We keep getting asked by prosthetic workshops, the people who fit arms to patients, for a five-fingered hand worked by muscle signals, with its wrist and forearm socket. They finish it on the patient and look after it for years, so they want to change a finger or the battery without stripping the hand. First version: right hand, large adult size, 150 a year.

The wearer has to turn a key, pinch something small between thumb and two fingertips with 34 N and hold 2 kg that way, point at a lift button, and carry a bag. One hooked finger must take 157 N. A full close should take no more than a second. Fingers get knocked on their backs all day, and that mustn't wreck anything. The hand works inside a thin glove, which keeps the dirt out, and must open properly in it. Keep it under 210 mm from fingertip to wrist joint, 100 mm across the palm without the thumb, 95 mm across the forearm, and 1.1 kg for everything. One charge should last twelve hours with 200 grips, and the arm must be dead while it charges.

It has to take what workshops already stock: the quick-disconnect wrist (45 mm coupling, 20 long; 32 mm plug; four contacts, 5 A in all), 7.4 V skin electrodes of 27 x 18 x 9.5 mm, and the M8 charger plug. Our reference limb is round, 56 mm across below the elbow, 47 mm across 40 mm further down, and about 80 mm long. We have our own machining and assembly shop, plus outside people for castings, sheet work, gears, springs, plastics and rubber moulding, printing, heat treatment, coatings, composites and electronics.

# The design

**What the hand has to carry**

1. The hook sets the strength. 157 N on an effective lever of 48.4 mm about the knuckle is 7.6 N m. The pinch sets the motors: 17 N on each of two fingertips, 34 N on the thumb. Both must come out of a palm about 90 mm wide.

**Five drives in one palm**

2. Pointing needs the index finger open while the others are shut, so one motor with a shared pull loses. Each finger gets its own 12 mm coreless gear motor in the palm. No wire then crosses a finger joint.

3. Each motor turns an M3 x 0.6 screw, whose nut pulls the finger shut. Its lead angle is about 4 degrees (0.6 / (π x 2.6)), so greased bronze on steel locks itself and a held grip takes no current.

4. Motor and screw in line would end 103 mm behind the knuckle (58 + 8 + 37), but the index knuckle lies only 94 mm ahead of the wrist joint. I fold the drive: the motor lies beside the screw, 13 mm away, joined by two equal gears of 26 teeth, module 0.5. Everything ends 66 mm behind the knuckle.

5. Speed: 2,400 rpm x 0.6 mm is 24 mm/s. The stroke is 21.8 mm, so a finger closes in 0.91 s.

6. Force: the motor's peak of 0.062 N m gives about 206 N in the screw at an efficiency near 0.32. On the shortest arm, 11.6 mm, that is 2.4 N m at the knuckle.

**A finger that gives way to a knock**

7. A solid link would drive a knock straight into a screw that cannot run back. A cord would let the finger fold, but could not push it open inside a glove. I use a brass link with a knee. Pulled, it is a tie; pushed, its two halves butt and it is a strut. Its pin sits at the near end of a curved slot, held by two hairpin springs of hard 301 strip. A knock pushes the pin past the springs, fins in the segment trip the knee, and the finger folds.

8. The link is sized at the shortest arm: 7.6 N m / 11.64 mm = 653 N. The hardened 2 mm knee pin sees 104 MPa in double shear (653 / 2 / 3.14 mm²).

9. The screw's pull passes through an F3-8M thrust bearing and a cup into a 7075 guide tube. The tube's shoulder bears on the chassis close behind the knuckle.

10. The knuckle turns on a 4 mm axle in two flanged bronze bushes. A crossed link of 301 strip bends the outer segment 102 degrees while the knuckle turns 90, so no second motor is needed.

**A thumb with two places**

11. Key grip and pinch need the thumb in two planes. A sixth motor for the swing would add some 20 g and have to share the heel with the wrist screws. The wearer swings the thumb by hand through 68 degrees. A spring ball in a notched cam holds each place with 0.63 N m, and a Hall switch reports which it is.

12. Flexion has its own motor inside the thumb, in line with a short screw. 34 N at about 104 mm from the pivot is 3.5 N m, above the drive's 3 N m peak. So the thumb closes first and its screw holds while the fingers press.

**Power and leads**

13. The wrist contacts carry 5 A. Four fingers at 0.9 A and the thumb at 1.37 A make 4.97 A. The electronics' 0.06 A brings that to 5.03 A, so the thumb's limit must come down to 1.3 A. One finger alone may draw 2.6 A, two may draw 1.8 A each.

14. A full grip and release costs 7.9 A s (4 x 0.9 A x 1.82 s + 0.9 A x 1.5 s), or 2.2 mAh. 200 of them take 440 mAh, and the electronics up to 60 mA x 12 h = 720 mAh. The 1.3 Ah pack, 53 x 35 x 13 mm, fits the 50 mm bore of the wrist cylinder.

15. A double-pole switch lays the pack either on the arm or on the charging socket, never both.

16. The thumb's lead runs in a duct on the thumb's flank, clear of the strut, then in a loose S over the heel, which the swing draws out. The electrode leads have a loose turn, so the inner socket can be drawn out to reach their plugs.

**Holding on to the limb**

17. One wall cannot both follow the skin and cover the leads. An inner socket fits the limb; an outer one carries the load to the wrist, with the leads between. They meet at a collar and at the brim, about 70 mm apart. Wings above the elbow carry the arm, and suction behind a silicone seal keeps the skin on the electrodes.

**How it is made at 150 a year**

- Covers, outer finger segments, thumb shells and sockets: PA12, powder printed. Tooling for this many shapes is not justified, and sockets follow the wearer. In the outer socket this nylon stands in for a carbon laminate. Pivots are printed 0.6 mm small and reamed with the halves screwed together. The inner socket is painted to make it airtight.
- First finger segments: injection moulded PA6-GF30, since they take the hook load at the pin slot. They have 0.6 degrees of draft.
- Chassis, knuckle posts and thumb frame: milled 7075-T6. Heel block: milled 6061-T6. The chassis bores fan out with the fingers, so they are drilled in a jig.
- Guide tubes, screws, sliders, pins and bushes: turned. Gears: turned and hobbed brass.
- Motor plates, cross links, thumb strut and detent springs: laser cut, with bearing holes reamed.
- Pads, button and thumb gaiter: moulded EPDM. The gaiter is a 1 mm bellows with three folds, so the thumb can swing without stretching it.
- Bought: motors, thrust bearings, wrist unit, contacts, battery, switch, electrodes, valve, ball plunger, dowels and screws.

**Order of assembly and service**

1. Build each screw drive in its tube, slide it into the chassis and clock it with a dowel. Add motor, plate and gears.
2. Build each finger with its post. Screw it on from the front and press in the knee pin.
3. Build the forearm: cradle with harness, switch, wrist unit, outer socket, battery, inner socket.
4. Join wrist plate and heel to the chassis; fit the palm cover.
5. Hang the thumb on its shaft; fit gaiter, board, back cover and button.

To change a finger, take out its front screw and knee pin. To change the battery, take out the suction valve and the four brim screws, draw the inner socket, unplug the electrodes and the pack, and undo two screws.

**Check against the brief**

- Fingertip to wrist joint, 210 mm: met, 183 mm.
- Palm, 100 mm: met, 90 mm.
- Forearm, 95 mm: met, 85 mm over the brim screws' heads.
- Mass, 1.1 kg: to be weighed. The budget is 870 g; my estimate of the pieces is about 970 g.
- Close in 1 s: 0.91 s at rated load; to be tested in the glove.
- Pinch, 34 N: missed by about 2 N at the controller's present limits, even if the screw's efficiency is the 0.32 assumed; to be measured. With the knuckle at 30 degrees the arm is 12.9 mm, and 1.8 A gives 1.84 N m. The index needs 1.8 N m for 17 N square to its pad: the linkage bends the outer segment too, which makes the effective lever about 105 mm. The longer middle finger would reach only about 15 N at that current, 2 N too little. So the controller must let these two fingers draw 2.2 A each once the other three motors have stopped, which isn't in its limits yet: that would give the middle one about 18 N (15 x 2.2 / 1.8), and their 4.4 A stays within the wrist's 5 A.
- 2 kg in the pinch: needs a friction of about 0.3 (19.6 N over two faces at 34 N). To be tested with the glove.
- Lift button: met on paper; the springs hold about 14 N along the straight index finger (29 x 11.6 / 24), and EN 81-70 allows a button 5 N at most. Turning a key: the grip is there, but its torque is still to be worked out and tested.
- Hook, 157 N: the drive holds it on paper. Bent 45 to 80 degrees, as a hook is, the link carries at most 540 N, under the thrust bearing's static 590 N. With the finger nearly straight the link's 653 N is more than that, a static safety of 0.9 (590 / 653); but the locked screw keeps the bearing at rest, and a ball bearing at rest needs only about 0.5. The screw's 2.2 mm neck then sees 172 MPa, and 303 yields at about 240; the slider's pin, bent across the 5.2 mm bore, sees about 780 MPa, and hardened 420 yields at some 1,300. The moulded segment's pin slot is still to be load tested.
- Knocks: to be tested. A finger may stay up to 17 degrees bent (the little one 21) until the next grip resets it. The release force depends on the springs' nose height and grease.
- Opening in the glove: to be tested. The springs hold about 29 N, or only 2 N at the tip of a straight finger (29 x 11.6 / 163, again with the linkage's effective lever). A stiffer glove would slip them, and their noses would need a steeper flank.
- Twelve hours and 200 grips: 1,160 of 1,300 mAh by the sum above, without the electrodes' own current; to be tested. A pack that has lost 11% with age falls short, so the electronics must draw less than 60 mA.
- Dead on charge: met by the switch.
- Wrist, electrodes and charger plug: met in size (45 x 20 mm coupling, 32 mm plug; 27 x 18 x 9.5 mm; M8). The 5 A is kept only with the thumb's lower limit.
- Finger and battery changes: met.
- Reference limb, 56 and 47 mm across, 80 mm long: followed, with 55.8 mm at the seal, 47.4 mm at 40 mm further down, and 85 mm of depth.
- Hold on the limb under a heavy bag: to be tested on the wearer.

design.py (build123d, millimetres) builds the pieces and their assembly, and ends with product, the parts list, where each made piece names the folder of its shop programs. Its other words: bodies: what moves as one, the first standing still; joins: how the copies of a body hold; joints: a tree, each at 0 in the pose drawn; stops: copies that meet at the end of a range; loops: pins that close a linkage; couples: gears, screws, belts and cables; followers: pushed along until they touch; springs: their two ends; cables: drawn only; order: each copy with the way it comes from, and how far; show: about six seconds of the product at work; stands: false if it is held, hung or bolted down; mounted: what a wall, door or bench holds; slings: cloth or cord fast to two bodies; bends: pressed aside as the other moves; yearly: how many are made in a year; spec: the ratings, loads, sizes and flows of such a product; drives: what moves each axis; tools: tool points with their payload; tolerances: datums, sizes and fits that matter, by piece. Part 1 of 4:

FILE: design.py
"""Five-fingered myoelectric right hand on its wrist cylinder and forearm socket.

The forearm lies along +x from the front face of the wrist cylinder, the thumb is up and the palm faces -y.
A digit is drawn in its own frame: x along it from its pivot, y toward the side that grips, z along the pivot.
"""

import functools
import math
from bisect import bisect
from itertools import accumulate

from build123d import *


AXIS_HEIGHT = 49.6  # the forearm's axis above the floor

# Fingers: knuckle pivot (x, y, z), fan angle, length of the first and of the outer segment
LONG_FIRST, SHORT_FIRST = 39, 35
LONG_OUTER, MEDIUM_OUTER, SHORT_OUTER = 50, 43, 35
FINGERS = {
    "index": ((-94, 5.5, 29), 0, LONG_FIRST, MEDIUM_OUTER),
    "middle": ((-94, 6, 9), 1.5, LONG_FIRST, LONG_OUTER),
    "ring": ((-92, 6, -12.5), 4.5, LONG_FIRST, MEDIUM_OUTER),
    "little": ((-84, 4.5, -34.5), 8, SHORT_FIRST, SHORT_OUTER),
}
KNUCKLE_RANGE = 90
ROLLS = {"index": 3.4, "middle": -2.1}  # of the pivots about the fingers, so that their tips draw together over the thumb as they close
ANCHOR = (5.6, -5.4)  # the cross link's pin in the knuckle post
CRANK = (4.8, 5)  # its other pin, from the middle pivot: the outer segment turns 1.14 times as far as the first
CONNECTING = (12.5, 9)  # the connecting pin, at the near end of its slot
FOLD_SLOTS = {LONG_FIRST: ((16.6, 8.5), (20.5, 7)), SHORT_FIRST: ((15.6, 8.5), (18.5, 7.4))}  # the slot's middle and its far end
PIN_D, LOAD_PIN_D, MIDDLE_PIN_D, AXLE_D, AXLE_LENGTH = 2, 2.5, 3, 4, 14.6
MIDDLE_PIN_LENGTH, KNURL_LENGTH, CRANK_PIN_LENGTH, CONNECTING_PIN_LENGTH = 14.4, 2.2, 9.8, 15.6
SHOULDER_D, SHOULDER_PLAY = 3, 0.1  # the middle of the crank pin and of the connecting pin
TIGHT, SLIP, FREE = 0.02, 0.02, 0.05  # what a pressed, a pushed-in and a running pin's hole differ from the pin
ROLLER_TIGHT, BONDED = 0.03, 0.03  # the same for a needle roller, which is up to 0.01 under size, and for a pin in retaining compound
NYLON_TIGHT, NYLON_FREE, REAMER_OVER = 0.05, 0.03, 0.02  # the same in nylon, which closes behind the reamer by the last
FILLED_TIGHT = 0.03  # glass-filled nylon stretches less
REAMING_STOCK = 0.6  # pivots are sintered so much under size
POST_HALF, POST_FOOT, POST_EDGE = 4.2, -5.5, 1.5
POST_SCREW_Y, POST_SCREW_SEAT, POST_DOWEL_Y = -10.8, -2, -4.9
SLOT_HALF, SLOT_FLOOR = 1.55, 1.5  # every fork that takes a link
FORK_HALF, TONGUE_HALF, SPRING_ROOM, HORN_GAP = 5.05, 4.75, 3.3, 2
ROOT_HALF, WAIST_HALF, EAR_HALF = 8.3, 6.7, 7.4
ROOT_EAR, MIDDLE_EAR, TONGUE_R = 4.7, 3.7, 4.3
FIRST_BACK = 12.6  # where the first segment's back begins
LUG_UNDER, DRAFT = -6.6, 0.6
LINK_THICK, LINK_HALF, LINK_EYE, LINK_BOWS = 2.5, 1.5, 2.5, (1.2, 2.7)
CLEVIS_LENGTH, CLEVIS_EYE, CLEVIS_HEAD, CLEVIS_TONGUE, CLEVIS_WIDE = 13, 2.1, 2.4, 2.9, 5.6
CLEVIS_TOE, CHEEK_GAP, CHEEK_SLANT = 3.7, 1.6, 20  # how far its toe hangs under the connecting pin; its cheeks end so far from that pin's axis, at a slant
KNEE, KNEE_PIN_LENGTH, KNEE_RANGE = (7.5, 0), 6, 110  # from the slider's pin, on the line of pull
KNEE_HEEL, KNEE_PLAY = 1, 0.3  # the folding link's nose reaches so far past that line, and its hole is so much longer than wide
DETENT_THICK, DETENT_WIDE, DETENT_Z = 1, 1, 3.7  # the two springs that keep the connecting pin in its slot's near end
DETENT_CREST, DETENT_FLANK, DETENT_BACK = 8.3, 35, 35  # y of a spring's nose, and its slopes before and behind
DETENT_ROOT, DETENT_TURN, DETENT_LEGS = 15.9, 24.8, (1.4, 5.2)  # x and y of its hairpin's outside
DETENT_TURN_R, DETENT_TURN_WIDE = 0.85, 1.15  # inside radius and width of the hairpin's turn, where it bends most
TANG, TANG_LENGTH, TANG_PLAY = (-1.9, -0.1), 5, 0.1  # y of its tang's edges, and their play at the socket's mouth
TANG_RIB_FRONT, TANG_RIB, FIN_FRONT, FIN, FIN_UNDER = 18, 0.9, 15.5, (1.8, 3.05), 2.2  # the ribs round the tang; x and z of the fin beside it, and its top under the slot's far end
POCKET_HALF = 4.3  # the first segment's pocket for the clevis link; it passes over the slider when the finger is pushed shut
SPRING_WIRE, SPRING_R, SPRING_TURNS, SPRING_PITCH, SPRING_PRELOAD = 0.7, 3.3, 8, 0.72, 80
SPRING_LEGS = (10, 6.5)  # in the first and in the outer segment
SLEEVE_D, PEG_D, PEG_LENGTH = 5, 2, 1.6  # the middle joint's bronze sleeve, and the pegs between two halves
CREASE_WIDE, CREASE_DEPTH = 0.8, 0.25
SHELL_SCREW_D, SHELL_SCREW_LENGTH, SHELL_SCREW_SEAT = 1.6, 5, 1.7
PIVOT_SEAT, PIVOT_BUSH_LENGTH, PIVOT_FLANGE_D, PIVOT_FLANGE = 6, 2.6, 7.5, 0.7

# Finger drives, along the finger's x
SCREW_Y, MOTOR_Y = 12, -1
SCREW_D, SCREW_LEAD, SCREW_TIP, COLLAR_D, COLLAR_LENGTH, JOURNAL, END_PLAY = 3, 0.6, -24.5, 6, 1, 8.3, 0.1
THRUST_BEARING, THRUST_WASHER = (3, 8, 3.5), 1.1  # F3-8M
BAR_BACK, TUBE_FRONT, FRONT_WALL_BACK, GEAR_WALL_FRONT, GEAR_WALL_BACK = -10.5, -13, -17, -53, -58
TUBE_D, TUBE_SPIGOT_D, TUBE_BORE, TUBE_MOUTH, TUBE_DOWEL_X = 12, 11, 9, (9.6, 2.5), -15
CUP_D, CUP_WEB, SCREW_BUSH_D, SCREW_BUSH_FLANGE = 10, 1.2, 5, 0.6
SLIDER_D, SLIDER_NOSE, SLIDER_BORE, SLIDER_LIP, LIP_BORE, TAIL_D, TAIL_LENGTH = 8, 2.5, 5.2, 1, 3.8, 8.8, 1.5
NUT_D, NUT_LENGTH, NUT_TIGHT, NUT_SUNK = 5, 4.5, 0.04, 0.2
KEY_D, KEY_X, KEY_TIP, KEY_LENGTH, THUMB_KEY_LENGTH = 3, -21.8, 2.5, 3.2, 4.4
MOTOR_D, MOTOR_SHAFT_D, SHAFT_FLAT, FLAT_LENGTH, MOTOR_HOLES = 12, 3, 1, 3.2, 9
FINGER_MOTOR_LENGTH, FINGER_SHAFT_LENGTH = 37, 8
PLATE_THICK, PLATE_HALF, PLATE_SCREW_Z = 2, 7.4, 4.6
GEAR_MODULE, GEAR_TEETH, GEAR_FACE, GEAR_GAP, GEAR_BACKLASH = 0.5, 26, 2, 0.4, 0.06
GEAR_HUB_D, GEAR_HUB, SET_SCREW_LENGTH = 7, 3.2, 2.5

# Thumb
SWING = (-19, -24, 12.5)  # the swing axis under the thumb's pivot
LEAN, SWING_RANGE = 13, 68  # the side place leans so far out of the palm's plane
THUMB_OFFSET, THUMB_ANGLE, THUMB_LENGTH, THUMB_RANGE = 9.5, 40, 87, 28
TIP_ANGLE, TIP_LENGTH = 24, 31
PUSH_PIN, DRIVE_SLANT = (0, -12.5), 9.5  # where the drive's link pushes on the bracket
STRUT_FOOT, STRUT_HEAD = (6.6, -2.2), (3.5, 10)  # from the pivot, and from the end joint
THUMB_SLIDER_LENGTH, THUMB_KEY_X, THUMB_MOTOR_LENGTH, THUMB_SHAFT_LENGTH = 13.5, 13.6, 40, 3.4
FRAME_FRONT, FRAME_BACK, FRAME_HALF, FRAME_SCREW, FRAME_WEB = 10.8, 53, 7.3, (35.5, 6.6), 1.5
GUIDE_D, GUIDE_END, PINCH_SCREW, PINCH_SEAT, SLIT = 10, 1.2, (49.5, 7.3), 4.5, 1.2
COUPLING_D, COUPLING_LENGTH, COUPLING_SCREWS = 7, 6.4, (1.6, 4.6)
BARREL, CAM_R, CAM_STOP, NOTCH_R, NOTCH_DEPTH = (-5, 6.5), 6.8, 7, 3.05, 1.5
SHAFT_D, LUG_R, PLUNGER_X, PLUNGER_SUNK, MAGNET_X, MAGNET_OFFSET = 4, 4.2, -17.6, 0.1, -22.1, 5.9
THUMB_SHELL_SCREW, TIP_SCREWS, TIP_PEGS = (58, -11), ((9.5, 1.8), (21, 3.6)), ((5.2, 1), (15.2, 2.7))
GAITER_WALL, GAITER_FOLDS, GAITER_FOOT, GAITER_LINES, GAITER_RUN = 1, 3, 2.6, 36, 6
CUFF, CUFF_HIGH, CUFF_STRETCH = (48.5, 43), (0.8, 1.8), 0.6  # from and to along the thumb, and how far its mouth and its band stand over the shell
RIDGE_END, RIDGE_HIGH = 45, 1  # the shell's ridge under the cuff
DUCT_HALF, DUCT_FLOORS = 2.7, (-8.5, -7.3)  # for the motor's flat lead, beside the frame and beside the motor
SLACK_X, SLACK_R, SLACK_TURNS, LEAD_BOND = -21, 3.2, (-7, -12), 12  # that lead's loop over the heel block: x, radius and y of its two turns, and the length that is bonded
GAITER_BOSS, GAITER_BOSS_HIGH = ((0.09, 0.14), (0.58, 0.68)), 0.7  # the raised pad by the wrist: from and to round the gaiter, and along it

# Palm
BAR_FACE, WALL_FACE, DECK_UNDER, DECK_TOP, BOARD_UNDER, BOARD_THICK = -0.3, -14.7, 14.5, 17.5, 18.7, 1  # y
COVER_WALL, SEAM = 2, 0.3
RIBS, RIB_PITCH, GROOVE_R, GROOVE_DEPTH = 7, 5.8, 1.5, 0.9
BACK_EDGE = ((-82, 48), (-81.3, 0), (-68, -50))  # the covers' front edge, (x, z)
PALM_EDGE = ((-78, 48), (-79.3, 0), (-67.4, -50))
BUTTON_AT, BUTTON_OVAL, BUTTON_FLOOR, BUTTON_THICK = (-53, -0.5), (13, 9), 26.2, 1.6
BUTTON_STUDS, STUD_HOLE, BUTTON_WALL = (7, -7), 2.2, 1.6  # across the pad
COVER_SCREWS = ((-60.5, -0.5), (-45.5, -0.5))  # under the button pad
BOARD_SCREWS = ((-34, 19.3), (-34, -15.5))
BOARD_BOX, BOARD_CORNER = (-71, -23, -19, 22), 2  # x and z
SOCKETS = {  # at the board's edges: (x, z) of the mouth and the way that a lead goes in
    "index": ((-55.6, BOARD_BOX[3]), (0, -1)), "middle": ((BOARD_BOX[0], 9.5), (1, 0)), "ring": ((BOARD_BOX[0], -10.5), (1, 0)), "little": ((-54.2, BOARD_BOX[2]), (0, 1)),
    "thumb": ((BOARD_BOX[1], 13.4), (-1, 0)), "wrist": ((BOARD_BOX[1], -1.4), (-1, 0)), "swing": ((BOARD_BOX[1], -12.5), (-1, 0)),
}
PALM_SCREWS = ((-72.8, 19.3), (-64, -21), (-15, -21))
CATCHES = ((-70, 1), (-20, 1), (-58, -1), (-38, -1))  # on the back cover's rim: x, and the thumb's side or the other
CATCH_WIDE, CATCH_THICK, CATCH_REACH, CATCH_PLAY, BARB = 6, 1.2, 4.5, 0.25, 0.5
HEEL_FRONT, HEEL_BACK, HEEL_HALF, HEEL_TOP, HEEL_FACE, HEEL_WALL = -27.2, -8, 16.7, 18.8, -17, 4
SPINE_SCREWS = tuple((x, z) for x in (-23.7, -11.5) for z in (-13.8, 13.5))
WRIST_SCREWS = tuple((y, z) for y in (-8.8, 8.8) for z in (-3.2, 3.2))
PILOT_D, PLUG_SEAT = 10, -5

# Wrist and forearm
NECK_D, RING_D, PLUG_PILOT_D, PLUG_D, INSERT_D, INSERT_LENGTH = 44, 49, 36, 32, 45, 20
CYLINDER_LENGTH, CYLINDER_BORE = 87, 50
CYLINDER_STEPS = ((0, 25), (15.5, 25.6), (19.5, 25.9), (26, 26.2), (31, 26.4), (44, 26.6), (56.5, 26.8), (70, 27))  # x and radius of each wrap
TAB_FROM, TAB_TO, TAB_ANGLE, TAB_THICK, TABS = -3.4, 15, 20, 0.8, 4
INSERT_SCREW_X = 8  # under the tabs
BLOCK_X, BLOCK_SIZE, BLOCK_TOP, BLOCK_PEAK = 56.5, (14, 13), 35.8, (-2.5, 1)  # its ridge: where it lies, and how far the top falls from it
SWITCH_HOLE, LEAD_SLIT = 11, 2.4  # under the block, where the wired switch comes out; in the cradle, where the leads are laid in
BATTERY, BATTERY_X = (53, 35, 13), 28
KEEPER_SCREWS, KEEPER_GAP, KEEPER_THICK = ((-6, 10.4), (-6, -10.4)), 1.6, 2  # the gap squeezes a 2 mm rubber pad
PACK_PLUG_AT, PACK_PLUG, PACK_SOCKET_LENGTH = (6.5, 11), (9, 5, 4), 8  # beside the pack
SOCKET_END, SOCKET_WALL, SPIGOT_LENGTH = 200, 2.2, 18  # the brim
SEAT, SEAT_R, LEAD_WINDOWS = (122, 127), 26, (40, 220)  # where the outer socket carries the inner one's end, and the angles at which leads pass
ELECTRODE, ELECTRODE_X, ELECTRODE_FACE, ELECTRODE_PLUG = (27, 18, 9.5), 170, 23.5, (9, 7, 2.4)
VALVE_X, VALVE_SEAT, VALVE_D, VALVE_THREAD, VALVE_HOUSING = 137, 28.5, 14, 10, (13, 5)
JACK_X, JACK_FACE, JACK_WALL, JACK_THREAD, JACK_TURN = 100, 26.5, 2.5, 10, -45  # turned out of the battery's way
BRIM_SCREWS, BRIM_SCREW_X, BRIM_SCREW_SEAT, BRIM_INSERT_FACE = 4, 194.5, 40.8, 38.5
SEAL, SEAL_BORE, SEAL_FLOOR, SEAL_BEAD, SEAL_SQUEEZE = (190, 196), 27.9, 29.6, 3, 0.5  # from and to along the arm, the radii of socket and groove
WING, WING_WALL, WING_ANGLE = ((SOCKET_END + 1, 29), (222, 32.5, 25), (241, 26.5, 12), (250, 29.5)), 2.4, 80  # (x, radius): over the elbow's two bones, and in behind them

# Sculpted bodies as rows: x, from and to across, from and to in height, fullness, height of the widest line
PALM_ROWS = [  # across is z, height is -y
    (-85, -46.2, 43, -23.2, 18.4, (6, 3.4), -8),
    (-68, -46.2, 43.3, -27, 18.4, (6, 3.4), -8),
    (-50, -43, 42.5, -27.5, 19.3, (6, 3.4), -7.5),
    (-34, -39.6, 41, -27.5, 21.5, (5.5, 3.4), -6),
    (-18, -35.3, 36, -26.8, 23.5, (4.2, 3), -4),
    (-9, -29.5, 30, -25.7, 24.7, (2.7, 2.4), -1.5),
    (-4, -25, 25, -24.7, 24.7, (2, 2), 0),
]
THUMB_ROWS = [
    (30, -10.4, 10.4, -17, 8.5, 3.2, -3),
    (40, -11.4, 11.4, -16, 11, 2.9, -2.5),
    (52, -11.4, 11.4, -15.4, 11.5, 2.8, -2.2),
    (64, -10.3, 10.3, -12.4, 11.8, 2.7, -1),
    (77, -8.9, 8.9, -8, 12, 2.8, 0.5),
    (94, -8.3, 8.3, -6.4, 12, 3.4, 0.5),
]
TIP_ROWS = [
    (3, -8.3, 8.3, -4.2, 12.4, 2.8, 3.5),
    (11, -8.5, 8.5, -2.5, 13.6, 2.7, 4.8),
    (17, -8.4, 8.4, -0.7, 13, 2.6, 4.6),
    (23, -7.9, 7.9, -0.3, 10.9, 2.6, 3.9),
    (27, -6.9, 6.9, 0, 8.6, 2.6, 3.4),
    (29.5, -5.2, 5.2, 0.6, 6.6, 2.6, 3.2),
    (30.7, -3, 3, 1.6, 4.9, 2.5, 3.1),
    (TIP_LENGTH, -1.2, 1.2, 2.5, 3.8, 2.4, 3.1),
]
SOCKET_ROWS = [  # across is z, height is -y
    (CYLINDER_LENGTH, -26.8, 27.6, -27.2, 27.2, 2, 0),
    (93, -27.2, 29, -28.2, 28.2, 2, 0),
    (114, -28.2, 30.5, -29.5, 29.5, 2, 0),
    (128, -29.8, 32.8, -31.5, 31.5, 2, 0),
    (142, -33, 36.8, -34.5, 34.5, 2, 0),
    (165, -38.5, 40.5, -39, 39, 2, 0),
    (188, -41, 41, -41, 41, 2, 0),
    (SOCKET_END, -41, 41, -41, 41, 2, 0),
]
GAITER_ROWS = [  # lines from the cuff to the palm, evenly round the thumb: two points that draw the line, its foot on the palm, the rise of its folds
    ((-39, -28, 51.5), (2.5, -26, 46), (-7, -20.5, 16), (1.5, 0.8, 1.5)),  # the thumb's back
    ((-34.5, -42.5, 49.5), (1, -42, 36), (-6.5, -24, 8), (0.9, -1.4, 0.5)),
    ((-36, -45, 45), (-7, -44.5, 16.5), (-14, -23, -0.5), (0.4, -2, -0.3)),
    ((-41, -44.5, 41), (-26, -41, 8), (-30, -22, -1), (0, -2, -0.6)),  # the palm's side
    ((-48, -42, 36), (-44, -35, 11), (-48, -20, 3), (-1.3, -1.6, -0.5)),
    ((-55, -38, 31.5), (-56, -30.5, 19), (-57, -19, 14.5), (-2, -1.5, -0.2)),
    ((-62, -33.5, 32.5), (-61.5, -30, 26), (-61, -20.5, 20), (-3.2, -2.4, -0.2)),  # the web
    ((-66, -22.5, 40.5), (-71, -20.5, 37.5), (-71.5, -14, 36.5), (-4.1, -1.8, 4.5)),
    ((-53, -10, 49), (-54, -5.5, 43), (-58, 2.5, 44), (0, 2.8, 9.7)),
    ((-46, -13, 50.5), (-41, -3, 47), (-41, 2, 41.5), (0, 5.6, 9)),
    ((-43.5, -14.5, 49), (-26, -4, 44.5), (-23.5, -1, 37.5), (0.3, 8, 6.4)),
    ((-43, -17.5, 49), (-7, -13.5, 44.5), (-9.5, -13, 27), (1.3, 6.2, 2.9)),
]
GAITER_LAND = [(-10, -4), (-10, 50), (-74, 50), (-74, 27, 10), (-60, 12), (-51, -3, 14)]  # where the palm cover has no grooves, (x, z)

UP = (Align.CENTER, Align.CENTER, Align.MIN)
FORE, AFT, GRIP, BACK, NEAR, FAR = (1, 0, 0), (-1, 0, 0), (0, 1, 0), (0, -1, 0), (0, 0, 1), (0, 0, -1)  # in a digit's frame
PROFILE = Plane((0, 0, 0), (1, 0, 0), (0, 1, 0))  # a digit's rows: across is z, height is y


# Frames


def turned(point, angle):
    c, s = math.cos(math.radians(angle)), math.sin(math.radians(angle))
    return (point[0] * c - point[1] * s, point[0] * s + point[1] * c)


def spot(frame, x=0, y=0, z=0):
    return tuple((frame * Pos(x, y, z)).position)


def way(frame, x=0, y=0, z=0):
    return tuple(Vector(spot(frame, x, y, z)) - frame.position)


def between(a, b):
    """The frame of a link whose pins lie at a and b."""
    return Location((*a, 0), (0, 0, math.degrees(math.atan2(b[1] - a[1], b[0] - a[0]))))


def driven(at, along):
    """The frame of a screw whose head bears at a point and whose shank points along a way."""
    return Plane(at, z_dir=-Vector(along)).location


def slider_pin(angle):
    """Where the slider's pin stands when the knuckle is bent by an angle."""
    x, y = turned(CONNECTING, angle)
    return x - math.sqrt(CLEVIS_LENGTH**2 - (y - SCREW_Y) ** 2)


def plan(finger, x, z):
    """A point of a finger's frame, as (x, z) of the palm."""
    return spot(KNUCKLE[finger], x, 0, z)[::2]


KNUCKLE = {name: Location(at) * Rot(0, -fan, 0) * Rot(0, 0, 180) * Rot(-ROLLS.get(name, 0), 0, 0) for name, (at, fan, _, _) in FINGERS.items()}
JACK = Rot(JACK_TURN, 0, 0)
BRACKET = Location(SWING) * Rot(90 + LEAN, 0, 0)
THUMB_IN_BRACKET = Location((0, THUMB_OFFSET, 0), (0, 0, 180 - THUMB_ANGLE))
DRIVE_IN_THUMB = Location((*PUSH_PIN, 0), (0, 0, DRIVE_SLANT))
TIP_IN_THUMB = Location((THUMB_LENGTH, 0, 0), (0, 0, TIP_ANGLE))
PIVOT_IN_DRIVE = spot(DRIVE_IN_THUMB.inverse())[:2]
STRUT_IN_TIP = turned(STRUT_HEAD, -TIP_ANGLE)
STRUT_END = (THUMB_LENGTH + STRUT_HEAD[0], STRUT_HEAD[1])

SLIDER_OPEN = slider_pin(0)
STROKE = SLIDER_OPEN - slider_pin(KNUCKLE_RANGE)
COLLAR_X = GEAR_WALL_BACK + SCREW_BUSH_FLANGE + END_PLAY
CUP_FRONT = COLLAR_X + COLLAR_LENGTH + THRUST_BEARING[2] + CUP_WEB
SLIDER_LENGTH = round(SLIDER_OPEN - STROKE - CUP_FRONT - 0.3, 1)
OPEN_STOP = SLIDER_OPEN - SLIDER_LENGTH + TAIL_LENGTH
PLATE_SCREW_Y = (SCREW_Y + MOTOR_Y) / 2
PUSH_CLOSED = spot(DRIVE_IN_THUMB.inverse(), *turned(PUSH_PIN, -THUMB_RANGE))
THUMB_STROKE = CLEVIS_LENGTH - PUSH_CLOSED[0] - math.sqrt(CLEVIS_LENGTH**2 - PUSH_CLOSED[1] ** 2)
GUIDE_BACK = CLEVIS_LENGTH + THUMB_SLIDER_LENGTH + GUIDE_END
THUMB_COLLAR_X = GUIDE_BACK + END_PLAY + COLLAR_LENGTH
WEB_FRONT = THUMB_COLLAR_X + THRUST_BEARING[2]
COUPLING_X = WEB_FRONT + FRAME_WEB + 0.2
THUMB_MOTOR_X = COUPLING_X + COUPLING_LENGTH + 0.3


# Sketches and holes


def outline(corners, plane=Plane.XY):
    """A closed sketch through corners: (x, y), or (x, y, radius)."""
    with BuildSketch(plane) as sketch:
        Polygon(*[corner[:2] for corner in corners], align=None)
        for x, y, radius in (corner for corner in corners if len(corner) > 2):
            fillet(sketch.vertices().sort_by_distance((x, y, 0))[0], radius)
    return sketch.sketch


def level(y):
    """The palm's plane at a y: its sketches are (x, z), and it looks toward the palm."""
    return Plane.XZ.offset(-y)


def behind(edge, y, shift=0, reach=100):
    """A sketch of all that lies toward the wrist from a curved edge, or toward the fingers if reach is negative."""
    a, b, c = [(x + shift, z) for x, z in edge]
    with BuildSketch(level(y)) as sketch:
        with BuildLine():
            ThreePointArc(a, b, c)
            if abs(reach) < 10:
                ThreePointArc(*[(x + reach, z) for x, z in (a, b, c)])
                Line(a, (a[0] + reach, a[1]))
                Line(c, (c[0] + reach, c[1]))
            else:
                Polyline(c, (c[0] + reach, c[1]), (a[0] + reach, a[1]), a)
        make_face()
    return sketch.sketch


def section_of(profile):
    """The half section of a turned piece from its corners (radius, z)."""
    return outline(profile, Plane.XZ)


def hole(at, along, d, depth, **words):
    """A hole of d to its full depth. words: tap (its depth), reamed, flat (a flat bottom), countersink (its diameter)."""
    return {"at": tuple(at), "along": tuple(along), "d": d, "depth": depth, **words}


PITCH = {2: 0.4, 2.5: 0.45, 3: 0.5, 10: 1.5}  # ISO metric coarse
DRILL_POINT = 0.3  # of the diameter, at 118 degrees


def drill(holes):
    """Cuts holes into the part that is being built."""
    for h in holes:
        r, depth = h["d"] / 2, h["depth"]
        mouth = [(h["countersink"] / 2, 0), (r, h["countersink"] / 2 - r)] if "countersink" in h else [(r, 0)]
        core = r - PITCH[h["d"]] / 2 if h.get("tap", depth) < depth else r
        thread = [(r, h["tap"]), (core, h["tap"])] if core < r else []
        tip = depth if h.get("flat") else depth + 2 * core * DRILL_POINT
        half = Face(Wire.make_polygon([(x, 0, z) for x, z in [(0, 0), *mouth, *thread, (core, depth), (0, tip)]]))
        add(Plane(h["at"], z_dir=h["along"]) * Solid.revolve(half, 360, Axis.Z), mode=Mode.SUBTRACT)


def cross_hole(at, half, d, **words):
    """A hole along z through a piece that reaches half to each side."""
    return hole((*at, half + 0.2), (0, 0, -1), d, 2 * half + 0.4, through=True, **words)


# Lofts


def section(x, y0, y1, z0, z1, n, mid, side=0):
    """The outline across X at x: y0 to y1 wide at height mid, z0 to z1 high. n: 2 an ellipse, 6 nearly square; (above, below) if they differ."""
    y, half, edges = (y0 + y1) / 2, (y1 - y0) / 2, []
    for high, power in zip((z1 - mid, z0 - mid), n if isinstance(n, tuple) else (n, n)):
        turns = [k * math.pi / 400 for k in range(401)]
        rise = [abs(math.sin(t)) ** (2 / power) if 0 < k < 400 else 0 for k, t in enumerate(turns)]
        fine = [Vector(x, y + half * math.copysign(abs(math.cos(t)) ** (2 / power), math.cos(t)), mid + high * r) for t, r in zip(turns, rise)]
        run = [0, *accumulate((b - a).length for a, b in zip(fine, fine[1:]))]
        spots = [(bisect(run, s := run[-1] * k / 12) - 1, s) for k in range(1, 12)]
        points = [fine[0], *(fine[i] + (fine[i + 1] - fine[i]) * ((s - run[i]) / (run[i + 1] - run[i])) for i, s in spots), fine[-1]]
        ways = [Vector(0, 0, sign * high).normalized() * (run[-1] / 12) for sign in (1, -1)]
        edges.append(Edge.make_spline(points, ways, parameters=list(range(13)), scale=False))
    return Wire([edges[side < 0], Edge.make_line((x, y0, mid), (x, y1, mid))] if side else edges)


def lofted(wires, run):
    """A solid through wires, with a face of its own for each run of so many."""
    sides = [face for k in range(0, len(wires) - 1, run) for face in Shell.make_loft(wires[k:k + run + 1]).faces()]
    return Solid(Shell([*sides, Face(wires[0]), Face(wires[-1])]))


def domed(row, depth):
    """Rows that close a body's last row in a dome."""
    x, y0, y1, z0, z1, n, mid = row
    return [(x - depth * (1 - math.sqrt(1 - f * f)), y0 * f, y1 * f, mid + (z0 - mid) * f, mid + (z1 - mid) * f, n, mid) for f in (1, 0.99, 0.97, 0.93, 0.87, 0.8, 0.7, 0.6, 0.5, 0.4, 0.3, 0.2, 0.12)]


def even(rows, count):
    """Rows at even steps, on curves that pass through the given ones and never overshoot them."""
    flat = [(*r[:5], *(r[5] if isinstance(r[5], tuple) else (r[5], r[5])), r[6]) for r in rows]
    steps = [math.hypot(b[0] - a[0], max(abs(v - u) for u, v in zip(a[1:5], b[1:5]))) for a, b in zip(flat, flat[1:])]
    rates = [[(v - u) / h for u, v in zip(a, b)] for a, b, h in zip(flat, flat[1:], steps)]
    slopes = [rates[0], *([2 * p * q / (p + q) if p * q > 0 else 0 for p, q in zip(a, b)] for a, b in zip(rates, rates[1:])), rates[-1]]
    out = []
    for i in range(count):
        s, k = i * sum(steps) / (count - 1), 0
        while k < len(steps) - 1 and s > steps[k]:
            s, k = s - steps[k], k + 1
        t, h = s / steps[k], steps[k]
        r = [(1 + 2 * t) * (1 - t) ** 2 * a + t * (1 - t) ** 2 * h * p + t * t * (3 - 2 * t) * b + t * t * (t - 1) * h * q for a, b, p, q in zip(flat[k], flat[k + 1], slopes[k], slopes[k + 1])]
        out.append((*r[:5], (r[5], r[6]), r[7]))
    return out


def body(rows, at, wall=0.0, dome=0, side=0, count=20):
    """A smooth solid through rows. With wall: the room inside, which runs past both ends. side: 1 or -1 gives the half above or below the widest line, less half a seam."""
    if wall:
        near = [(rows[max(k - 1, 0)], rows[min(k + 1, len(rows) - 1)]) for k in range(len(rows))]
        rows = [(r[0], *(r[i] + wall * math.hypot(1, (b[i] - a[i]) / (b[0] - a[0])) * (1 if i % 2 else -1) for i in range(1, 5)), *r[5:]) for r, (a, b) in zip(rows, near)]
        rows = [(rows[0][0] - 0.3, *rows[0][1:]), *rows[1:-1], (rows[-1][0] + 0.3, *rows[-1][1:])]
    if dome:
        rows = [*rows[:-1], *domed(rows[-1], dome)]
    seam = side * (-1 if wall else SEAM / 2)
    return Solid.make_loft([at * section(*r[:6], r[6] + seam, side) for r in even(rows, count)])


# Fingers


def post_holes():
    return [
        cross_hole((0, 0), POST_HALF, PIVOT_SEAT, reamed=True),
        cross_hole(ANCHOR, POST_HALF, PIN_D - TIGHT, reamed=True),
        hole((POST_FOOT, POST_DOWEL_Y, 0), (1, 0, 0), PIN_D - TIGHT, 4, reamed=True),
        hole((10, POST_SCREW_Y, 0), (-1, 0, 0), 4.8, 10 - POST_SCREW_SEAT, flat=True),  # a key reaches the screw from the front, under the finger's back
        hole((POST_SCREW_SEAT, POST_SCREW_Y, 0), (-1, 0, 0), 2.7, POST_SCREW_SEAT - POST_FOOT, through=True),
    ]


POST_CORNERS = [(POST_FOOT, 4.7), (POST_FOOT, -14.5), (6.6, -13.6, 7), (10.8, -5.4, 7), (7.4, 4.7, 6)]


def make_knuckle_post(drilled=True):
    with BuildPart() as post:
        extrude(outline(POST_CORNERS), POST_HALF, both=True)
        fillet([e for e in post.edges() if abs(abs(e.center().Z) - POST_HALF) < 0.01 and POST_FOOT + 0.1 < e.center().X], POST_EDGE)
        with Locations((SLOT_FLOOR, 0, 0)):
            Box(12, 40, 2 * SLOT_HALF, align=(Align.MIN, Align.CENTER, Align.CENTER), mode=Mode.SUBTRACT)
        drill(post_holes() if drilled else [])
    return post.part


def first_holes(length):
    return [cross_hole((0, 0), ROOT_HALF, AXLE_D - FILLED_TIGHT, reamed=True), cross_hole((length, 0), EAR_HALF, MIDDLE_PIN_D - FILLED_TIGHT, reamed=True)]


def head_seats(at):
    """The recesses for the two button heads of an axle."""
    return [hole((*at, side * (AXLE_LENGTH / 2 + 3)), (0, 0, -side), 5.2, 3, flat=True) for side in (1, -1)]


SPRING_BED = -SPRING_R - SPRING_WIRE / 2  # where the spring's legs lie in both segments


def first_body(length):
    full, square = (4.5, 2.8), (8, 2.8)  # the flanks are flat round the slot
    rows = [(-6, -ROOT_HALF, ROOT_HALF, -9.3, 12.9, square, 0.5), (8, -ROOT_HALF, ROOT_HALF, -9.3, 12.9, square, 0.5), (16, -7.9, 7.9, -9, 12.6, (6, 2.8), 0.5),
            (length - 13, -WAIST_HALF, WAIST_HALF, -8.5, 10.4, (2.8, 2.8), 0.5), (length - 6, -EAR_HALF, EAR_HALF, -8.4, 9.5, full, 0.5), (length + 5, -EAR_HALF, EAR_HALF, -8.4, 9.5, full, 0.5)]
    return body(rows, PROFILE)


def first_throat(length):
    """The narrowest place of the first segment's hollow, from its floor to its roof."""
    return (length - 11, SPRING_BED), (length - 13, 6.9)


def slant(run):
    """What a face with draft rises in a run."""
    return run * math.tan(math.radians(DRAFT))


def cored(side, plan):
    """A recess, from its corners as seen from the side (x, y), and those of one half as seen from the palm (x, z)."""
    with BuildPart(mode=Mode.PRIVATE) as core:
        extrude(outline(side), 10, both=True)
        extrude(outline([*plan, *[(x, -z, *radius) for x, z, *radius in plan[::-1]]], Plane.XZ), 20, both=True, mode=Mode.INTERSECT)
    return core.part


def first_hollow(length):
    """The way for the cross link through a first segment, the forks at its ends, and the pockets for the clevis link."""
    (end, high), (floor, roof) = FOLD_SLOTS[length][1], first_throat(length)
    pocket, fork = lambda x: (x, POCKET_HALF + slant(end - x)), lambda x: (x, FORK_HALF + slant(x - length))
    with BuildPart() as hollow:
        add(cored([(8, -9), (floor[0] - 4, -9), floor, (length - 6, SPRING_BED - slant(5)), (length - 6, 8.3), roof, (8, roof[1] + slant(roof[0] - 8))], [pocket(8), pocket(length - 6)]))
        add(body([(7, -6.1, 6.1, -7.2, 12, (6, 2.8), 0.5), (length - 5, -4.3, 4.3, -6, 9, (6, 2.8), 0.5)], PROFILE, count=2), mode=Mode.INTERSECT)  # it leaves walls of 2.2
        add(cored([(-20, -12), (FIRST_BACK, -12), (FIRST_BACK, 0, 4), (8, 7.5), (8, 15), (-20, 15)], [(x, FORK_HALF - slant(x)) for x in (-20, FIRST_BACK)]))  # fork for the post
        add(cored([floor, (length - 7, SPRING_BED - slant(4)), (length - 7, LUG_UNDER), (length + 20, LUG_UNDER), (length + 20, 14), (length - 12, 14)],
                  [(*fork(length - 11.8), 3.8), fork(length + 20)]))  # fork for the outer segment
        add(cored([(7, 0), (end + 2, 0), (end + 2, high + 1.2, 1.6), (end - 4, 10.6), (7, 11)], [pocket(7), pocket(end + 2)]))  # pocket for the connecting pin
        add(cored([(7, 3), (end + 2.8, 3), (end + 2.8, high + 1.2, 1), (end + 1.3, high + 2.4), (end + 1.3, 15), (7, 15)],
                  [pocket(7), (*pocket(end - 3.5), 8), (end + 1, CLEVIS_WIDE / 2 + 0.3), (end + 2.8, CLEVIS_WIDE / 2 + 0.2)]))  # and for the clevis link, which folds out through it
    return hollow.part


def detent_seats(length):
    """In each flank of the hollow, two ribs and a fin make the socket for a detent spring's tang. The fins also trip the clevis link's toe. All run on to the throat."""
    (floor, roof), low, high = first_throat(length), TANG[0] - TANG_PLAY, TANG[1] + TANG_PLAY
    rise = lambda x: slant(x - TANG_RIB_FRONT)
    plan = lambda half, outward: [(x, half + outward * rise(x)) for x in (0, length)]
    rail = lambda front, under, top: [(front, under - rise(front)), (length, under - rise(length)), (length, top + rise(length)), (front, top + rise(front))]
    with BuildPart() as seats:
        add(cored(rail(FIN_FRONT, low - TANG_RIB, FOLD_SLOTS[length][1][1] - FIN_UNDER), plan(FIN[1], 1)))
        for under in (low - TANG_RIB, high):
            add(cored(rail(TANG_RIB_FRONT, under, under + TANG_RIB), plan(FORK_HALF, 0)))
        add(cored(rail(0, -10, 10), plan(FIN[0], -1)), mode=Mode.SUBTRACT)
        extrude(outline([(0, floor[1]), floor, roof, (0, roof[1])]), 10, both=True, mode=Mode.INTERSECT)
    return seats.part


def make_first_segment(length=LONG_FIRST, drilled=True):
    """It is moulded in glass-filled nylon with full cheeks, since a hooked finger that carries 157 N pulls the connecting pin into its slot with 540 N."""
    middle, far = FOLD_SLOTS[length]
    with BuildPart() as segment:
        side = [(-ROOT_EAR, -4.2, 4.5), (7, -5.9), (FIRST_BACK + 0.1, -6.7, 1), (FIRST_BACK + 0.1, -11), (length - 8.3, -11), (length - 7.3, -5.6, 1.5), (length + MIDDLE_EAR, -3, 3.5), (length + MIDDLE_EAR, 3.4, 3.5),
                (length - 7.4, 4.6, 3), (length - 17, 12.7), (8.4, 12.7, 3), (8.4, ROOT_EAR, 1.5), (-ROOT_EAR, ROOT_EAR, 4.5)]
        extrude(outline(side), 10)  # the slope behind the middle joint's fork cuts a pointed facet
        draft(segment.faces().sort_by(Axis.Z)[1:-1], Plane.XY, DRAFT)
        mirror(about=Plane.XY)
        add(first_body(length), mode=Mode.INTERSECT)
        add(first_hollow(length), mode=Mode.SUBTRACT)
        add(detent_seats(length))
        for flank in (1, -1):  # the outer segment's horns stop on these lugs when the finger is straight
            extrude(outline([(length - 8, SPRING_BED - slant(3)), (length - 8, LUG_UNDER), (length - TONGUE_R, LUG_UNDER, 0.8), (length - TONGUE_R, SPRING_BED - slant(11 - TONGUE_R))],
                            Plane.XY.offset(flank * HORN_GAP)), flank * (FORK_HALF - HORN_GAP))
        with BuildSketch():  # the connecting pin goes in at the slot's far end
            SlotArc(Edge.make_three_point_arc(CONNECTING, middle, far), LOAD_PIN_D + 0.2)
            with Locations(far):
                Circle(SHOULDER_D / 2 + 0.1)
        extrude(amount=10, both=True, mode=Mode.SUBTRACT)
        drill(first_holes(length) * drilled + head_seats((0, 0)))
    return segment.part


def make_short_first_segment():
    return make_first_segment(SHORT_FIRST)


def outer_rows(length):
    full = (2.7, 2.7)
    return [(-5.5, -5.6, 5.6, -7, 5, full, -0.8), (7, -6.6, 6.6, -6.4, 5.2, full, -0.4), (length - 22, -6.7, 6.7, -5.6, 5.8, full, 0.2), (length - 17.5, -6.7, 6.7, -4.8, 7.8, full, 1.5),
            (length - 13.5, -6.5, 6.5, -2.4, 10.2, full, 3.9), (length - 10, -6.4, 6.4, 0.6, 11.8, full, 6.2), (length, -6.1, 6.1, 3.2, 12.8, full, 8.2)]


@functools.cache
def outer_body(length):
    return body(outer_rows(length), PROFILE, dome=5.5, count=32)


def crease(x, y0, y1, z0, z1, *fullness):
    """A groove round a body at one of its rows."""
    outside, floor = [PROFILE * section(x, y0 - out, y1 + out, z0 - out, z1 + out, *fullness) for out in (1, -CREASE_DEPTH)]
    return Solid.extrude(Face(outside, [floor]), (CREASE_WIDE, 0, 0))


PAD_BED = ((-19.5, 9), (-14, 6.6), (-4, 9.9), (1, 6.2))  # from the finger's tip, round which the rubber runs


def pad_zone(tip):
    """What the rubber pad takes of a finger, seen from the side."""
    return outline([(tip + x, y) for x, y in (*PAD_BED, (PAD_BED[-1][0], 16), (PAD_BED[0][0], 16))])


def outer_screws(length):
    return [(10, -2.4), (length - 14, 2.2), (length - 5, 7.2)]


def outer_holes():
    return [cross_hole((0, 0), TONGUE_HALF, SLEEVE_D - NYLON_TIGHT, reamed=True), cross_hole(CRANK, TONGUE_HALF, LOAD_PIN_D + NYLON_FREE, reamed=True)]


def pegs(spots, side):
    """They stand on the half on the +z side, and locate it in the other: the first in a hole, a second in a slot."""
    if side < 0:
        with BuildSketch() as seats:
            with Locations(*spots):
                Circle(PEG_D / 2 + 0.15)
            for at in spots[1:]:
                with Locations(at):
                    SlotCenterToCenter(0.6, PEG_D + 0.3)
        return extrude(seats.sketch, -PEG_LENGTH - 0.3, mode=Mode.SUBTRACT)
    for at in spots:
        add(Pos(*at, -PEG_LENGTH) * Solid.revolve(Face(Wire.make_polygon([(r, 0, z) for r, z in ((0, 0), *pin_profile(PEG_D, PEG_LENGTH), (0, PEG_LENGTH))])), 360, Axis.Z))


def shell_screw_holes(spots, side):
    """Head recess and clearance in the half on the +z side, the screw's pilot in the other."""
    if side < 0:
        return [hole((*at, 0), (0, 0, -1), 1.25, SHELL_SCREW_LENGTH - SHELL_SCREW_SEAT + 0.5, flat=True) for at in spots]
    return [h for at in spots for h in (hole((*at, 14), (0, 0, -1), 3.3, 14 - SHELL_SCREW_SEAT, flat=True), hole((*at, 3), (0, 0, -1), SHELL_SCREW_D + 0.4, 4))]

def make_outer_half(length, side, drilled=True):
    facet_end = min(17, length - 21)
    with BuildPart(mode=Mode.PRIVATE) as lug:  # for the cross link; its rim is eased to pass the fork's round end
        extrude(outline([(-3, 0), (6, -1), (9.8, 4.4, 3), (5.4, 10, 3.2), (-3, 3)]), TONGUE_HALF * side)
        revolve(section_of([(0, 0), (10.8, 0), (10.3, 3 * side, 4), (8.4, TONGUE_HALF * side), (0, TONGUE_HALF * side)]), Axis.Z, mode=Mode.INTERSECT)
    with BuildPart() as half:
        extrude(outline([(-TONGUE_R, -6.4, 0.8), (-1, -6.8), (-1, -9), (length + 2, -9), (length + 2, 16), (3, 16), (0, 4.6), (-TONGUE_R, 2.6, 3)]), 8 * side)
        add(outer_body(length), mode=Mode.INTERSECT)
        extrude(outline([(8, 4), (facet_end + 1, 5.6), (facet_end + 1, 9), (8, 9)]), 8, both=True, mode=Mode.SUBTRACT)  # shield-shaped facet
        extrude(outline([(-8, -10), (-0.4, -10), (0.6, -5), (4.2, -3, 3), (9.6, 5.5), (9.6, 14), (-8, 14)], Plane.XY.offset(TONGUE_HALF * side)), 5 * side, mode=Mode.SUBTRACT)  # flat for the ear
        add(lug.part)
        add(crease(*outer_rows(length)[2]), mode=Mode.SUBTRACT)  # where the finger's last bend begins
        extrude(pad_zone(length), 9, both=True, mode=Mode.SUBTRACT)
        extrude(outline([(-8, -1), (4, -1), (7.9, 2.6), (8.6, 14), (-8, 14)]), SLOT_HALF, both=True, mode=Mode.SUBTRACT)
        with BuildSketch():  # room for the spring
            add(outline([(-8, SPRING_BED - 0.4), (0, SPRING_BED - 0.4), (2, SPRING_BED), (7.2, SPRING_BED), (7.2, -0.6), (3.5, 0.9), (0, 4), (-8, 4)]))
            Circle(0.4 - SPRING_BED)
        extrude(amount=SPRING_ROOM, both=True, mode=Mode.SUBTRACT)
        extrude(outline([(-8, -10), (1, -10), (1, 0), (-8, 0)]), HORN_GAP, both=True, mode=Mode.SUBTRACT)  # notch between the horns
        extrude(outline([(13, -3.8, 1), (length - 17, -2.8, 1), (length - 17, 3.8, 1), (13, 3.2, 1)]), 4.4, both=True, mode=Mode.SUBTRACT)  # hollow
        drill([hole((*CRANK, 9 * side), (0, 0, -side), LOAD_PIN_D + 1, 9 - TONGUE_HALF, flat=True)])
        drill(outer_holes() * drilled + shell_screw_holes(outer_screws(length), side))
        pegs([(length - 9.5, 4.7)], side)
    return half.part


def make_long_outer_upper():
    return make_outer_half(LONG_OUTER, 1)


def make_long_outer_lower():
    return make_outer_half(LONG_OUTER, -1)


def make_medium_outer_upper():
    return make_outer_half(MEDIUM_OUTER, 1)


def make_medium_outer_lower():
    return make_outer_half(MEDIUM_OUTER, -1)


def make_short_outer_upper():
    return make_outer_half(SHORT_OUTER, 1)


def make_short_outer_lower():
    return make_outer_half(SHORT_OUTER, -1)


def make_finger_pad():
    """Its origin lies at the finger's tip."""
    with BuildPart() as pad:
        extrude(pad_zone(0), 9, both=True)
        add(outer_body(MEDIUM_OUTER).moved(Pos(-MEDIUM_OUTER, 0, 0)), mode=Mode.INTERSECT)
    return pad.part


def cross_link_length(first):
    return math.dist(ANCHOR, (first + CRANK[0], CRANK[1]))


def link_holes(foot, head, head_hole=SHOULDER_D + FREE):
    """A link turns on the pin at its foot. A cross link turns on its crank pin too; the thumb's strut has that pin pressed in."""
    return [cross_hole(at, LINK_THICK / 2, d, reamed=True) for at, d in ((foot, PIN_D + FREE), (head, head_hole))]


def bent_bar(line, half, radius, eye):
    """The sketch of a link: a bar along a line with rounded bends, and an eye at each end."""
    with BuildSketch() as sketch:
        with BuildLine():
            FilletPolyline(*line, radius=radius)
            offset(amount=half)
        make_face()
        with Locations(line[0], line[-1]):
            Circle(eye)
    return sketch.sketch


def make_cross_link(first=LONG_FIRST):
    """It bows round the axle at one end and round the spring at the other. In hard strip it bears 1200 N without a set."""
    length = cross_link_length(first)
    with BuildPart() as link:
        extrude(bent_bar([(0, 0), (8, -LINK_BOWS[0]), (length - 15, -LINK_BOWS[0]), (length - 6.2, LINK_BOWS[1]), (length, 0)], LINK_HALF, 6, LINK_EYE), LINK_THICK / 2, both=True)
        drill(link_holes((0, 0), (length, 0)))
    return link.part


def make_short_cross_link():
    return make_cross_link(SHORT_FIRST)


THROAT = KNEE[0] + CLEVIS_EYE + KNEE_PLAY


def tangent_point(centre, radius, corner, side):
    """Where a line from a corner runs into an eye; side 1 lies anticlockwise of the corner."""
    x, y = corner[0] - centre[0], corner[1] - centre[1]
    u, v = turned((radius, 0), math.degrees(math.atan2(y, x) + side * math.acos(radius / math.hypot(x, y))))
    return centre[0] + u, centre[1] + v


def folding_link_holes():
    return [cross_hole(at, CLEVIS_TONGUE / 2, PIN_D + FREE, reamed=True) for at in ((0, 0), KNEE)]


def make_folding_link():
    """From the slider's pin to the knee. A pull goes through the knee pin. A push butts its nose on the clevis link's throat, on both sides of the line of thrust,
    so that the two are one strut. The knee's oblong hole lets the nose's heel roll over when the knee is tripped; it folds only toward the palm."""
    x, y = KNEE
    heel = (x + CLEVIS_EYE, y - KNEE_HEEL)
    with BuildPart() as link:
        with BuildSketch() as side:
            add(outline([turned((0, -CLEVIS_EYE), 15), turned((x, -CLEVIS_EYE), 15), tangent_point(KNEE, CLEVIS_EYE, heel, -1), heel, (THROAT, y + CLEVIS_EYE), (0, CLEVIS_EYE)]))
            with Locations((0, 0), KNEE):
                Circle(CLEVIS_EYE)
            fillet(side.vertices().sort_by_distance((x - CLEVIS_EYE, y - 1, 0))[0], 2)  # the waist passes the throat as the knee folds
            with Locations((x - KNEE_PLAY / 2, y)):
                SlotCenterToCenter(KNEE_PLAY, PIN_D + FREE, mode=Mode.SUBTRACT)
        extrude(amount=CLEVIS_TONGUE / 2, both=True)
        drill(folding_link_holes()[:1])
    return link.part


def clevis_holes():
    return [cross_hole(KNEE, CLEVIS_WIDE / 2, PIN_D - TIGHT, reamed=True), cross_hole((CLEVIS_LENGTH, 0), CLEVIS_WIDE / 2, SHOULDER_D + BONDED, reamed=True)]


def cheek_end(ahead, up):
    """A point of the clevis link, measured from the slanted end of its cheeks."""
    x, y = turned((ahead - CHEEK_GAP, up), CHEEK_SLANT)
    return CLEVIS_LENGTH + x, y


def make_clevis_link(drilled=True):
    """From the knee to the connecting pin; its origin is the folding link's. When a knock has run that pin down its slot, the toe of the cheeks meets the first segment's fins and trips the knee."""
    x, y = KNEE
    head, toe = (CLEVIS_LENGTH, 0), (CLEVIS_LENGTH, -CLEVIS_TOE)
    with BuildPart() as link:
        with BuildSketch():
            add(outline([tangent_point(KNEE, CLEVIS_EYE, toe, -1), toe, tangent_point(head, CLEVIS_HEAD, toe, 1), (CLEVIS_LENGTH, CLEVIS_HEAD), (x, y + CLEVIS_EYE)]))
            with Locations(KNEE):
                Circle(CLEVIS_EYE)
            with Locations(head):
                Circle(CLEVIS_HEAD)
        extrude(amount=CLEVIS_WIDE / 2, both=True)
        for side in (1, -1):
            extrude(outline([cheek_end(*at) for at in ((0, -6), (8, -6), (8, 6), (0, 6))], Plane.XY.offset(side * CLEVIS_TONGUE / 2)), side * CLEVIS_WIDE, mode=Mode.SUBTRACT)
        extrude(outline([(0, -5), (THROAT, -5), (THROAT, 5), (0, 5)]), SLOT_HALF, both=True, mode=Mode.SUBTRACT)
        drill(clevis_holes() if drilled else [])
    return link.part


def make_detent_spring():
    """A hairpin of hard strip, drawn in the finger's frame. The flank of its nose lies against the connecting pin's middle: through two of them the motor pushes the finger open,
    and a knock on the finger's back presses them aside. The next grip draws the pin back over their noses."""
    (low, high), w, front = DETENT_LEGS, DETENT_WIDE, TANG_RIB_FRONT
    r, inside = DETENT_TURN_R, DETENT_TURN - DETENT_TURN_WIDE
    flank = lambda along, under=0: tuple(a + b for a, b in zip(CONNECTING, turned((along, -SHOULDER_D / 2 - under), DETENT_FLANK)))
    crest = flank((DETENT_CREST - flank(0)[1]) / math.sin(math.radians(DETENT_FLANK)))
    chin, run = flank(-0.4, 0.6), 1 / math.tan(math.radians(DETENT_BACK))
    bend = crest[0] + (DETENT_CREST - high) * run
    under_bend = bend - w * math.tan(math.radians(DETENT_BACK / 2))
    with BuildPart() as spring:
        extrude(outline([(DETENT_ROOT, TANG[0], 0.5), (front + TANG_LENGTH, TANG[0], 0.5), (front + TANG_LENGTH, TANG[1], 0.5), (front, TANG[1]), (front, low - w),
                         (DETENT_ROOT + w, low - w, 0.45), (DETENT_ROOT + w, low, 0.45), (DETENT_TURN, low, r + w), (DETENT_TURN, high, r + w), (bend, high, 2), (*crest, 0.4), flank(-0.4), chin,
                         (under_bend - (chin[1] - high + w) * run, chin[1], 1), (under_bend, high - w, 2 + w), (inside, high - w, r), (inside, low + w, r), (DETENT_ROOT, low + w, 0.45 + w)]),
                DETENT_THICK / 2, both=True)
    return spring.part


def push_link_holes():
    return [cross_hole((x, 0), CLEVIS_TONGUE / 2, d, reamed=True) for x, d in ((0, PIN_D + FREE), (CLEVIS_LENGTH, LOAD_PIN_D + BONDED))]


def make_push_link():
    """The thumb's link pushes, and so has no knee."""
    with BuildPart() as link:
        with BuildSketch():
            with Locations((CLEVIS_LENGTH / 2, 0)):
                SlotCenterToCenter(CLEVIS_LENGTH, 2 * CLEVIS_EYE)
        extrude(amount=CLEVIS_TONGUE / 2, both=True)
        drill(push_link_holes())
    return link.part


SPRING_WIDTH = SPRING_TURNS * SPRING_PITCH


def make_finger_spring():
    """19 N mm open and 43 shut, at 1270 MPa; it is stress-relieved after coiling."""
    with BuildPart() as spring:
        Cylinder(SPRING_R + SPRING_WIRE / 2, SPRING_WIDTH + SPRING_WIRE)
        Cylinder(SPRING_R - SPRING_WIRE / 2, SPRING_WIDTH + SPRING_WIRE, mode=Mode.SUBTRACT)
        for side, leg in zip((-1, 1), SPRING_LEGS):
            with BuildSketch(Plane.YZ):
                with Locations((-SPRING_R, side * SPRING_WIDTH / 2)):
                    Circle(SPRING_WIRE / 2 - 0.005)
            extrude(amount=side * leg)
    return spring.part


AXLE_SCREW_D, AXLE_THREAD = 2.5, 4.6


def make_pivot_axle():
    r, half, tapped, core = AXLE_D / 2, AXLE_LENGTH / 2, AXLE_SCREW_D / 2, (AXLE_SCREW_D - PITCH[AXLE_SCREW_D]) / 2
    with BuildPart() as axle:
        revolve(section_of([(tapped, half), (r - 0.3, half), (r, half - 0.3), (r, 0.3 - half), (r - 0.3, -half), (tapped, -half),
                            (tapped, AXLE_THREAD - half), (core, AXLE_THREAD - half), (core, half - AXLE_THREAD), (tapped, half - AXLE_THREAD)]), Axis.Z)
    return axle.part


def pin_profile(d, length):
    """Its chamfered end, which goes in first, lies on z = 0."""
    return [(d / 2 - 0.2, 0), (d / 2, 0.2), (d / 2, length)]


def make_pin(d, length):
    with BuildPart() as pin:
        revolve(section_of([(0, 0), *pin_profile(d, length), (0, length)]), Axis.Z)
    return pin.part


def make_middle_pin():
    """A knurl at its last end holds it in the ear."""
    return make_pin(MIDDLE_PIN_D, MIDDLE_PIN_LENGTH)


def shouldered(length, fork_half):
    """The outside of a pin whose thicker middle is caught between the cheeks of a fork."""
    r, step, root = LOAD_PIN_D / 2, (SHOULDER_D - LOAD_PIN_D) / 2, SHOULDER_PLAY / 2 - fork_half
    half = [(r - 0.2, -length / 2), (r, 0.2 - length / 2), (r, root), (r + step, root + step)]
    return half + [(radius, -z) for radius, z in half[::-1]]


CRANK_PIN, CONNECTING_PIN = shouldered(CRANK_PIN_LENGTH, SLOT_HALF), shouldered(CONNECTING_PIN_LENGTH, POCKET_HALF)


def make_load_pin(outside):
    with BuildPart() as pin:
        revolve(section_of([(0, outside[0][1]), *outside, (0, outside[-1][1])]), Axis.Z)
    return pin.part


def make_crank_pin():
    """The outer segment's halves are screwed together over it."""
    return make_load_pin(CRANK_PIN)


def make_connecting_pin():
    """It is bonded in the clevis link, and its shoulders don't pass the slot."""
    return make_load_pin(CONNECTING_PIN)


def bush_profile(d, length, flange_d, flange):
    """A bush that is pressed into a hole of d, from its end to its flange, which lies on z = 0."""
    r = (d + TIGHT) / 2
    return [(r - 0.3, -length), (r, 0.3 - length), (r, 0), (flange_d / 2, 0), (flange_d / 2, flange)]


def make_bush(bore, outside):
    with BuildPart() as bush:
        revolve(section_of([(bore / 2, outside[0][1]), *outside, (bore / 2, outside[-1][1])]), Axis.Z)
    return bush.part


PIVOT_BUSH = (AXLE_D + FREE, bush_profile(PIVOT_SEAT, PIVOT_BUSH_LENGTH, PIVOT_FLANGE_D, PIVOT_FLANGE))
SCREW_BUSH = (SCREW_D + FREE, bush_profile(SCREW_BUSH_D, PLATE_THICK, CUP_D - FREE, SCREW_BUSH_FLANGE))
PIVOT_SLEEVE = (MIDDLE_PIN_D + FREE, [(SLEEVE_D / 2 - 0.2, -TONGUE_HALF), (SLEEVE_D / 2, 0.3 - TONGUE_HALF), (SLEEVE_D / 2, TONGUE_HALF)])


def make_pivot_bush():
    return make_bush(*PIVOT_BUSH)


def make_screw_bush():
    """It carries the screw's tail, takes its push when the finger opens, and centres the motor plate on the tube."""
    return make_bush(*SCREW_BUSH)


def make_pivot_sleeve():
    """The middle joint's bearing, the spring's arbor, and the dowel between the outer segment's halves."""
    return make_bush(*PIVOT_SLEEVE)


def make_key_pin():
    return make_pin(KEY_D, KEY_LENGTH)


def make_thumb_key_pin():
    return make_pin(KEY_D, THUMB_KEY_LENGTH)


# Drives: turned pieces lie along z, which points the way that the slider runs out


TUBE_LENGTH, CUP_LENGTH = TUBE_FRONT - GEAR_WALL_BACK, CUP_FRONT - GEAR_WALL_BACK - SCREW_BUSH_FLANGE
TUBE_NOTCH = TUBE_DOWEL_X - GEAR_WALL_BACK - 0.5


def tube_outside():
    """From the front. Its shoulder passes the screw's pull to the chassis, close behind the knuckle."""
    spigot, r, shoulder = (TUBE_SPIGOT_D - SLIP) / 2, (TUBE_D - SLIP) / 2, FRONT_WALL_BACK - GEAR_WALL_BACK
    return [(spigot - 0.4, TUBE_LENGTH), (spigot, TUBE_LENGTH - 0.4), (spigot, shoulder), (r, shoulder), (r, 0)]


def make_guide_tube():
    """Its origin lies in its rear face. The step in its bore stops the slider when the finger is open, and its flared mouth takes the knee when it is shut."""
    bore, seat, stop = (SLIDER_D + FREE) / 2, CUP_FRONT - GEAR_WALL_BACK, OPEN_STOP - GEAR_WALL_BACK
    with BuildPart() as tube:
        revolve(section_of([*tube_outside(), (CUP_D / 2 + 0.3, 0), (CUP_D / 2, 0.3), (CUP_D / 2, seat), (TUBE_BORE / 2, seat), (TUBE_BORE / 2, stop), (bore, stop),
                            (bore, TUBE_LENGTH - TUBE_MOUTH[1]), (TUBE_MOUTH[0] / 2, TUBE_LENGTH)]), Axis.Z)
        with BuildSketch(Plane.XZ):  # notch for the dowel that clocks it
            SlotCenterPoint((0, TUBE_LENGTH), (0, TUBE_NOTCH), PIN_D + FREE)
        extrude(amount=TUBE_D, mode=Mode.SUBTRACT)
        drill(tube_holes())
    return tube.part


def tube_holes():
    return [hole((0, -TUBE_D / 2, KEY_X - GEAR_WALL_BACK), (0, 1, 0), KEY_D - TIGHT, 3.5, reamed=True, through=True)]


CUP_HOLE = 3.4
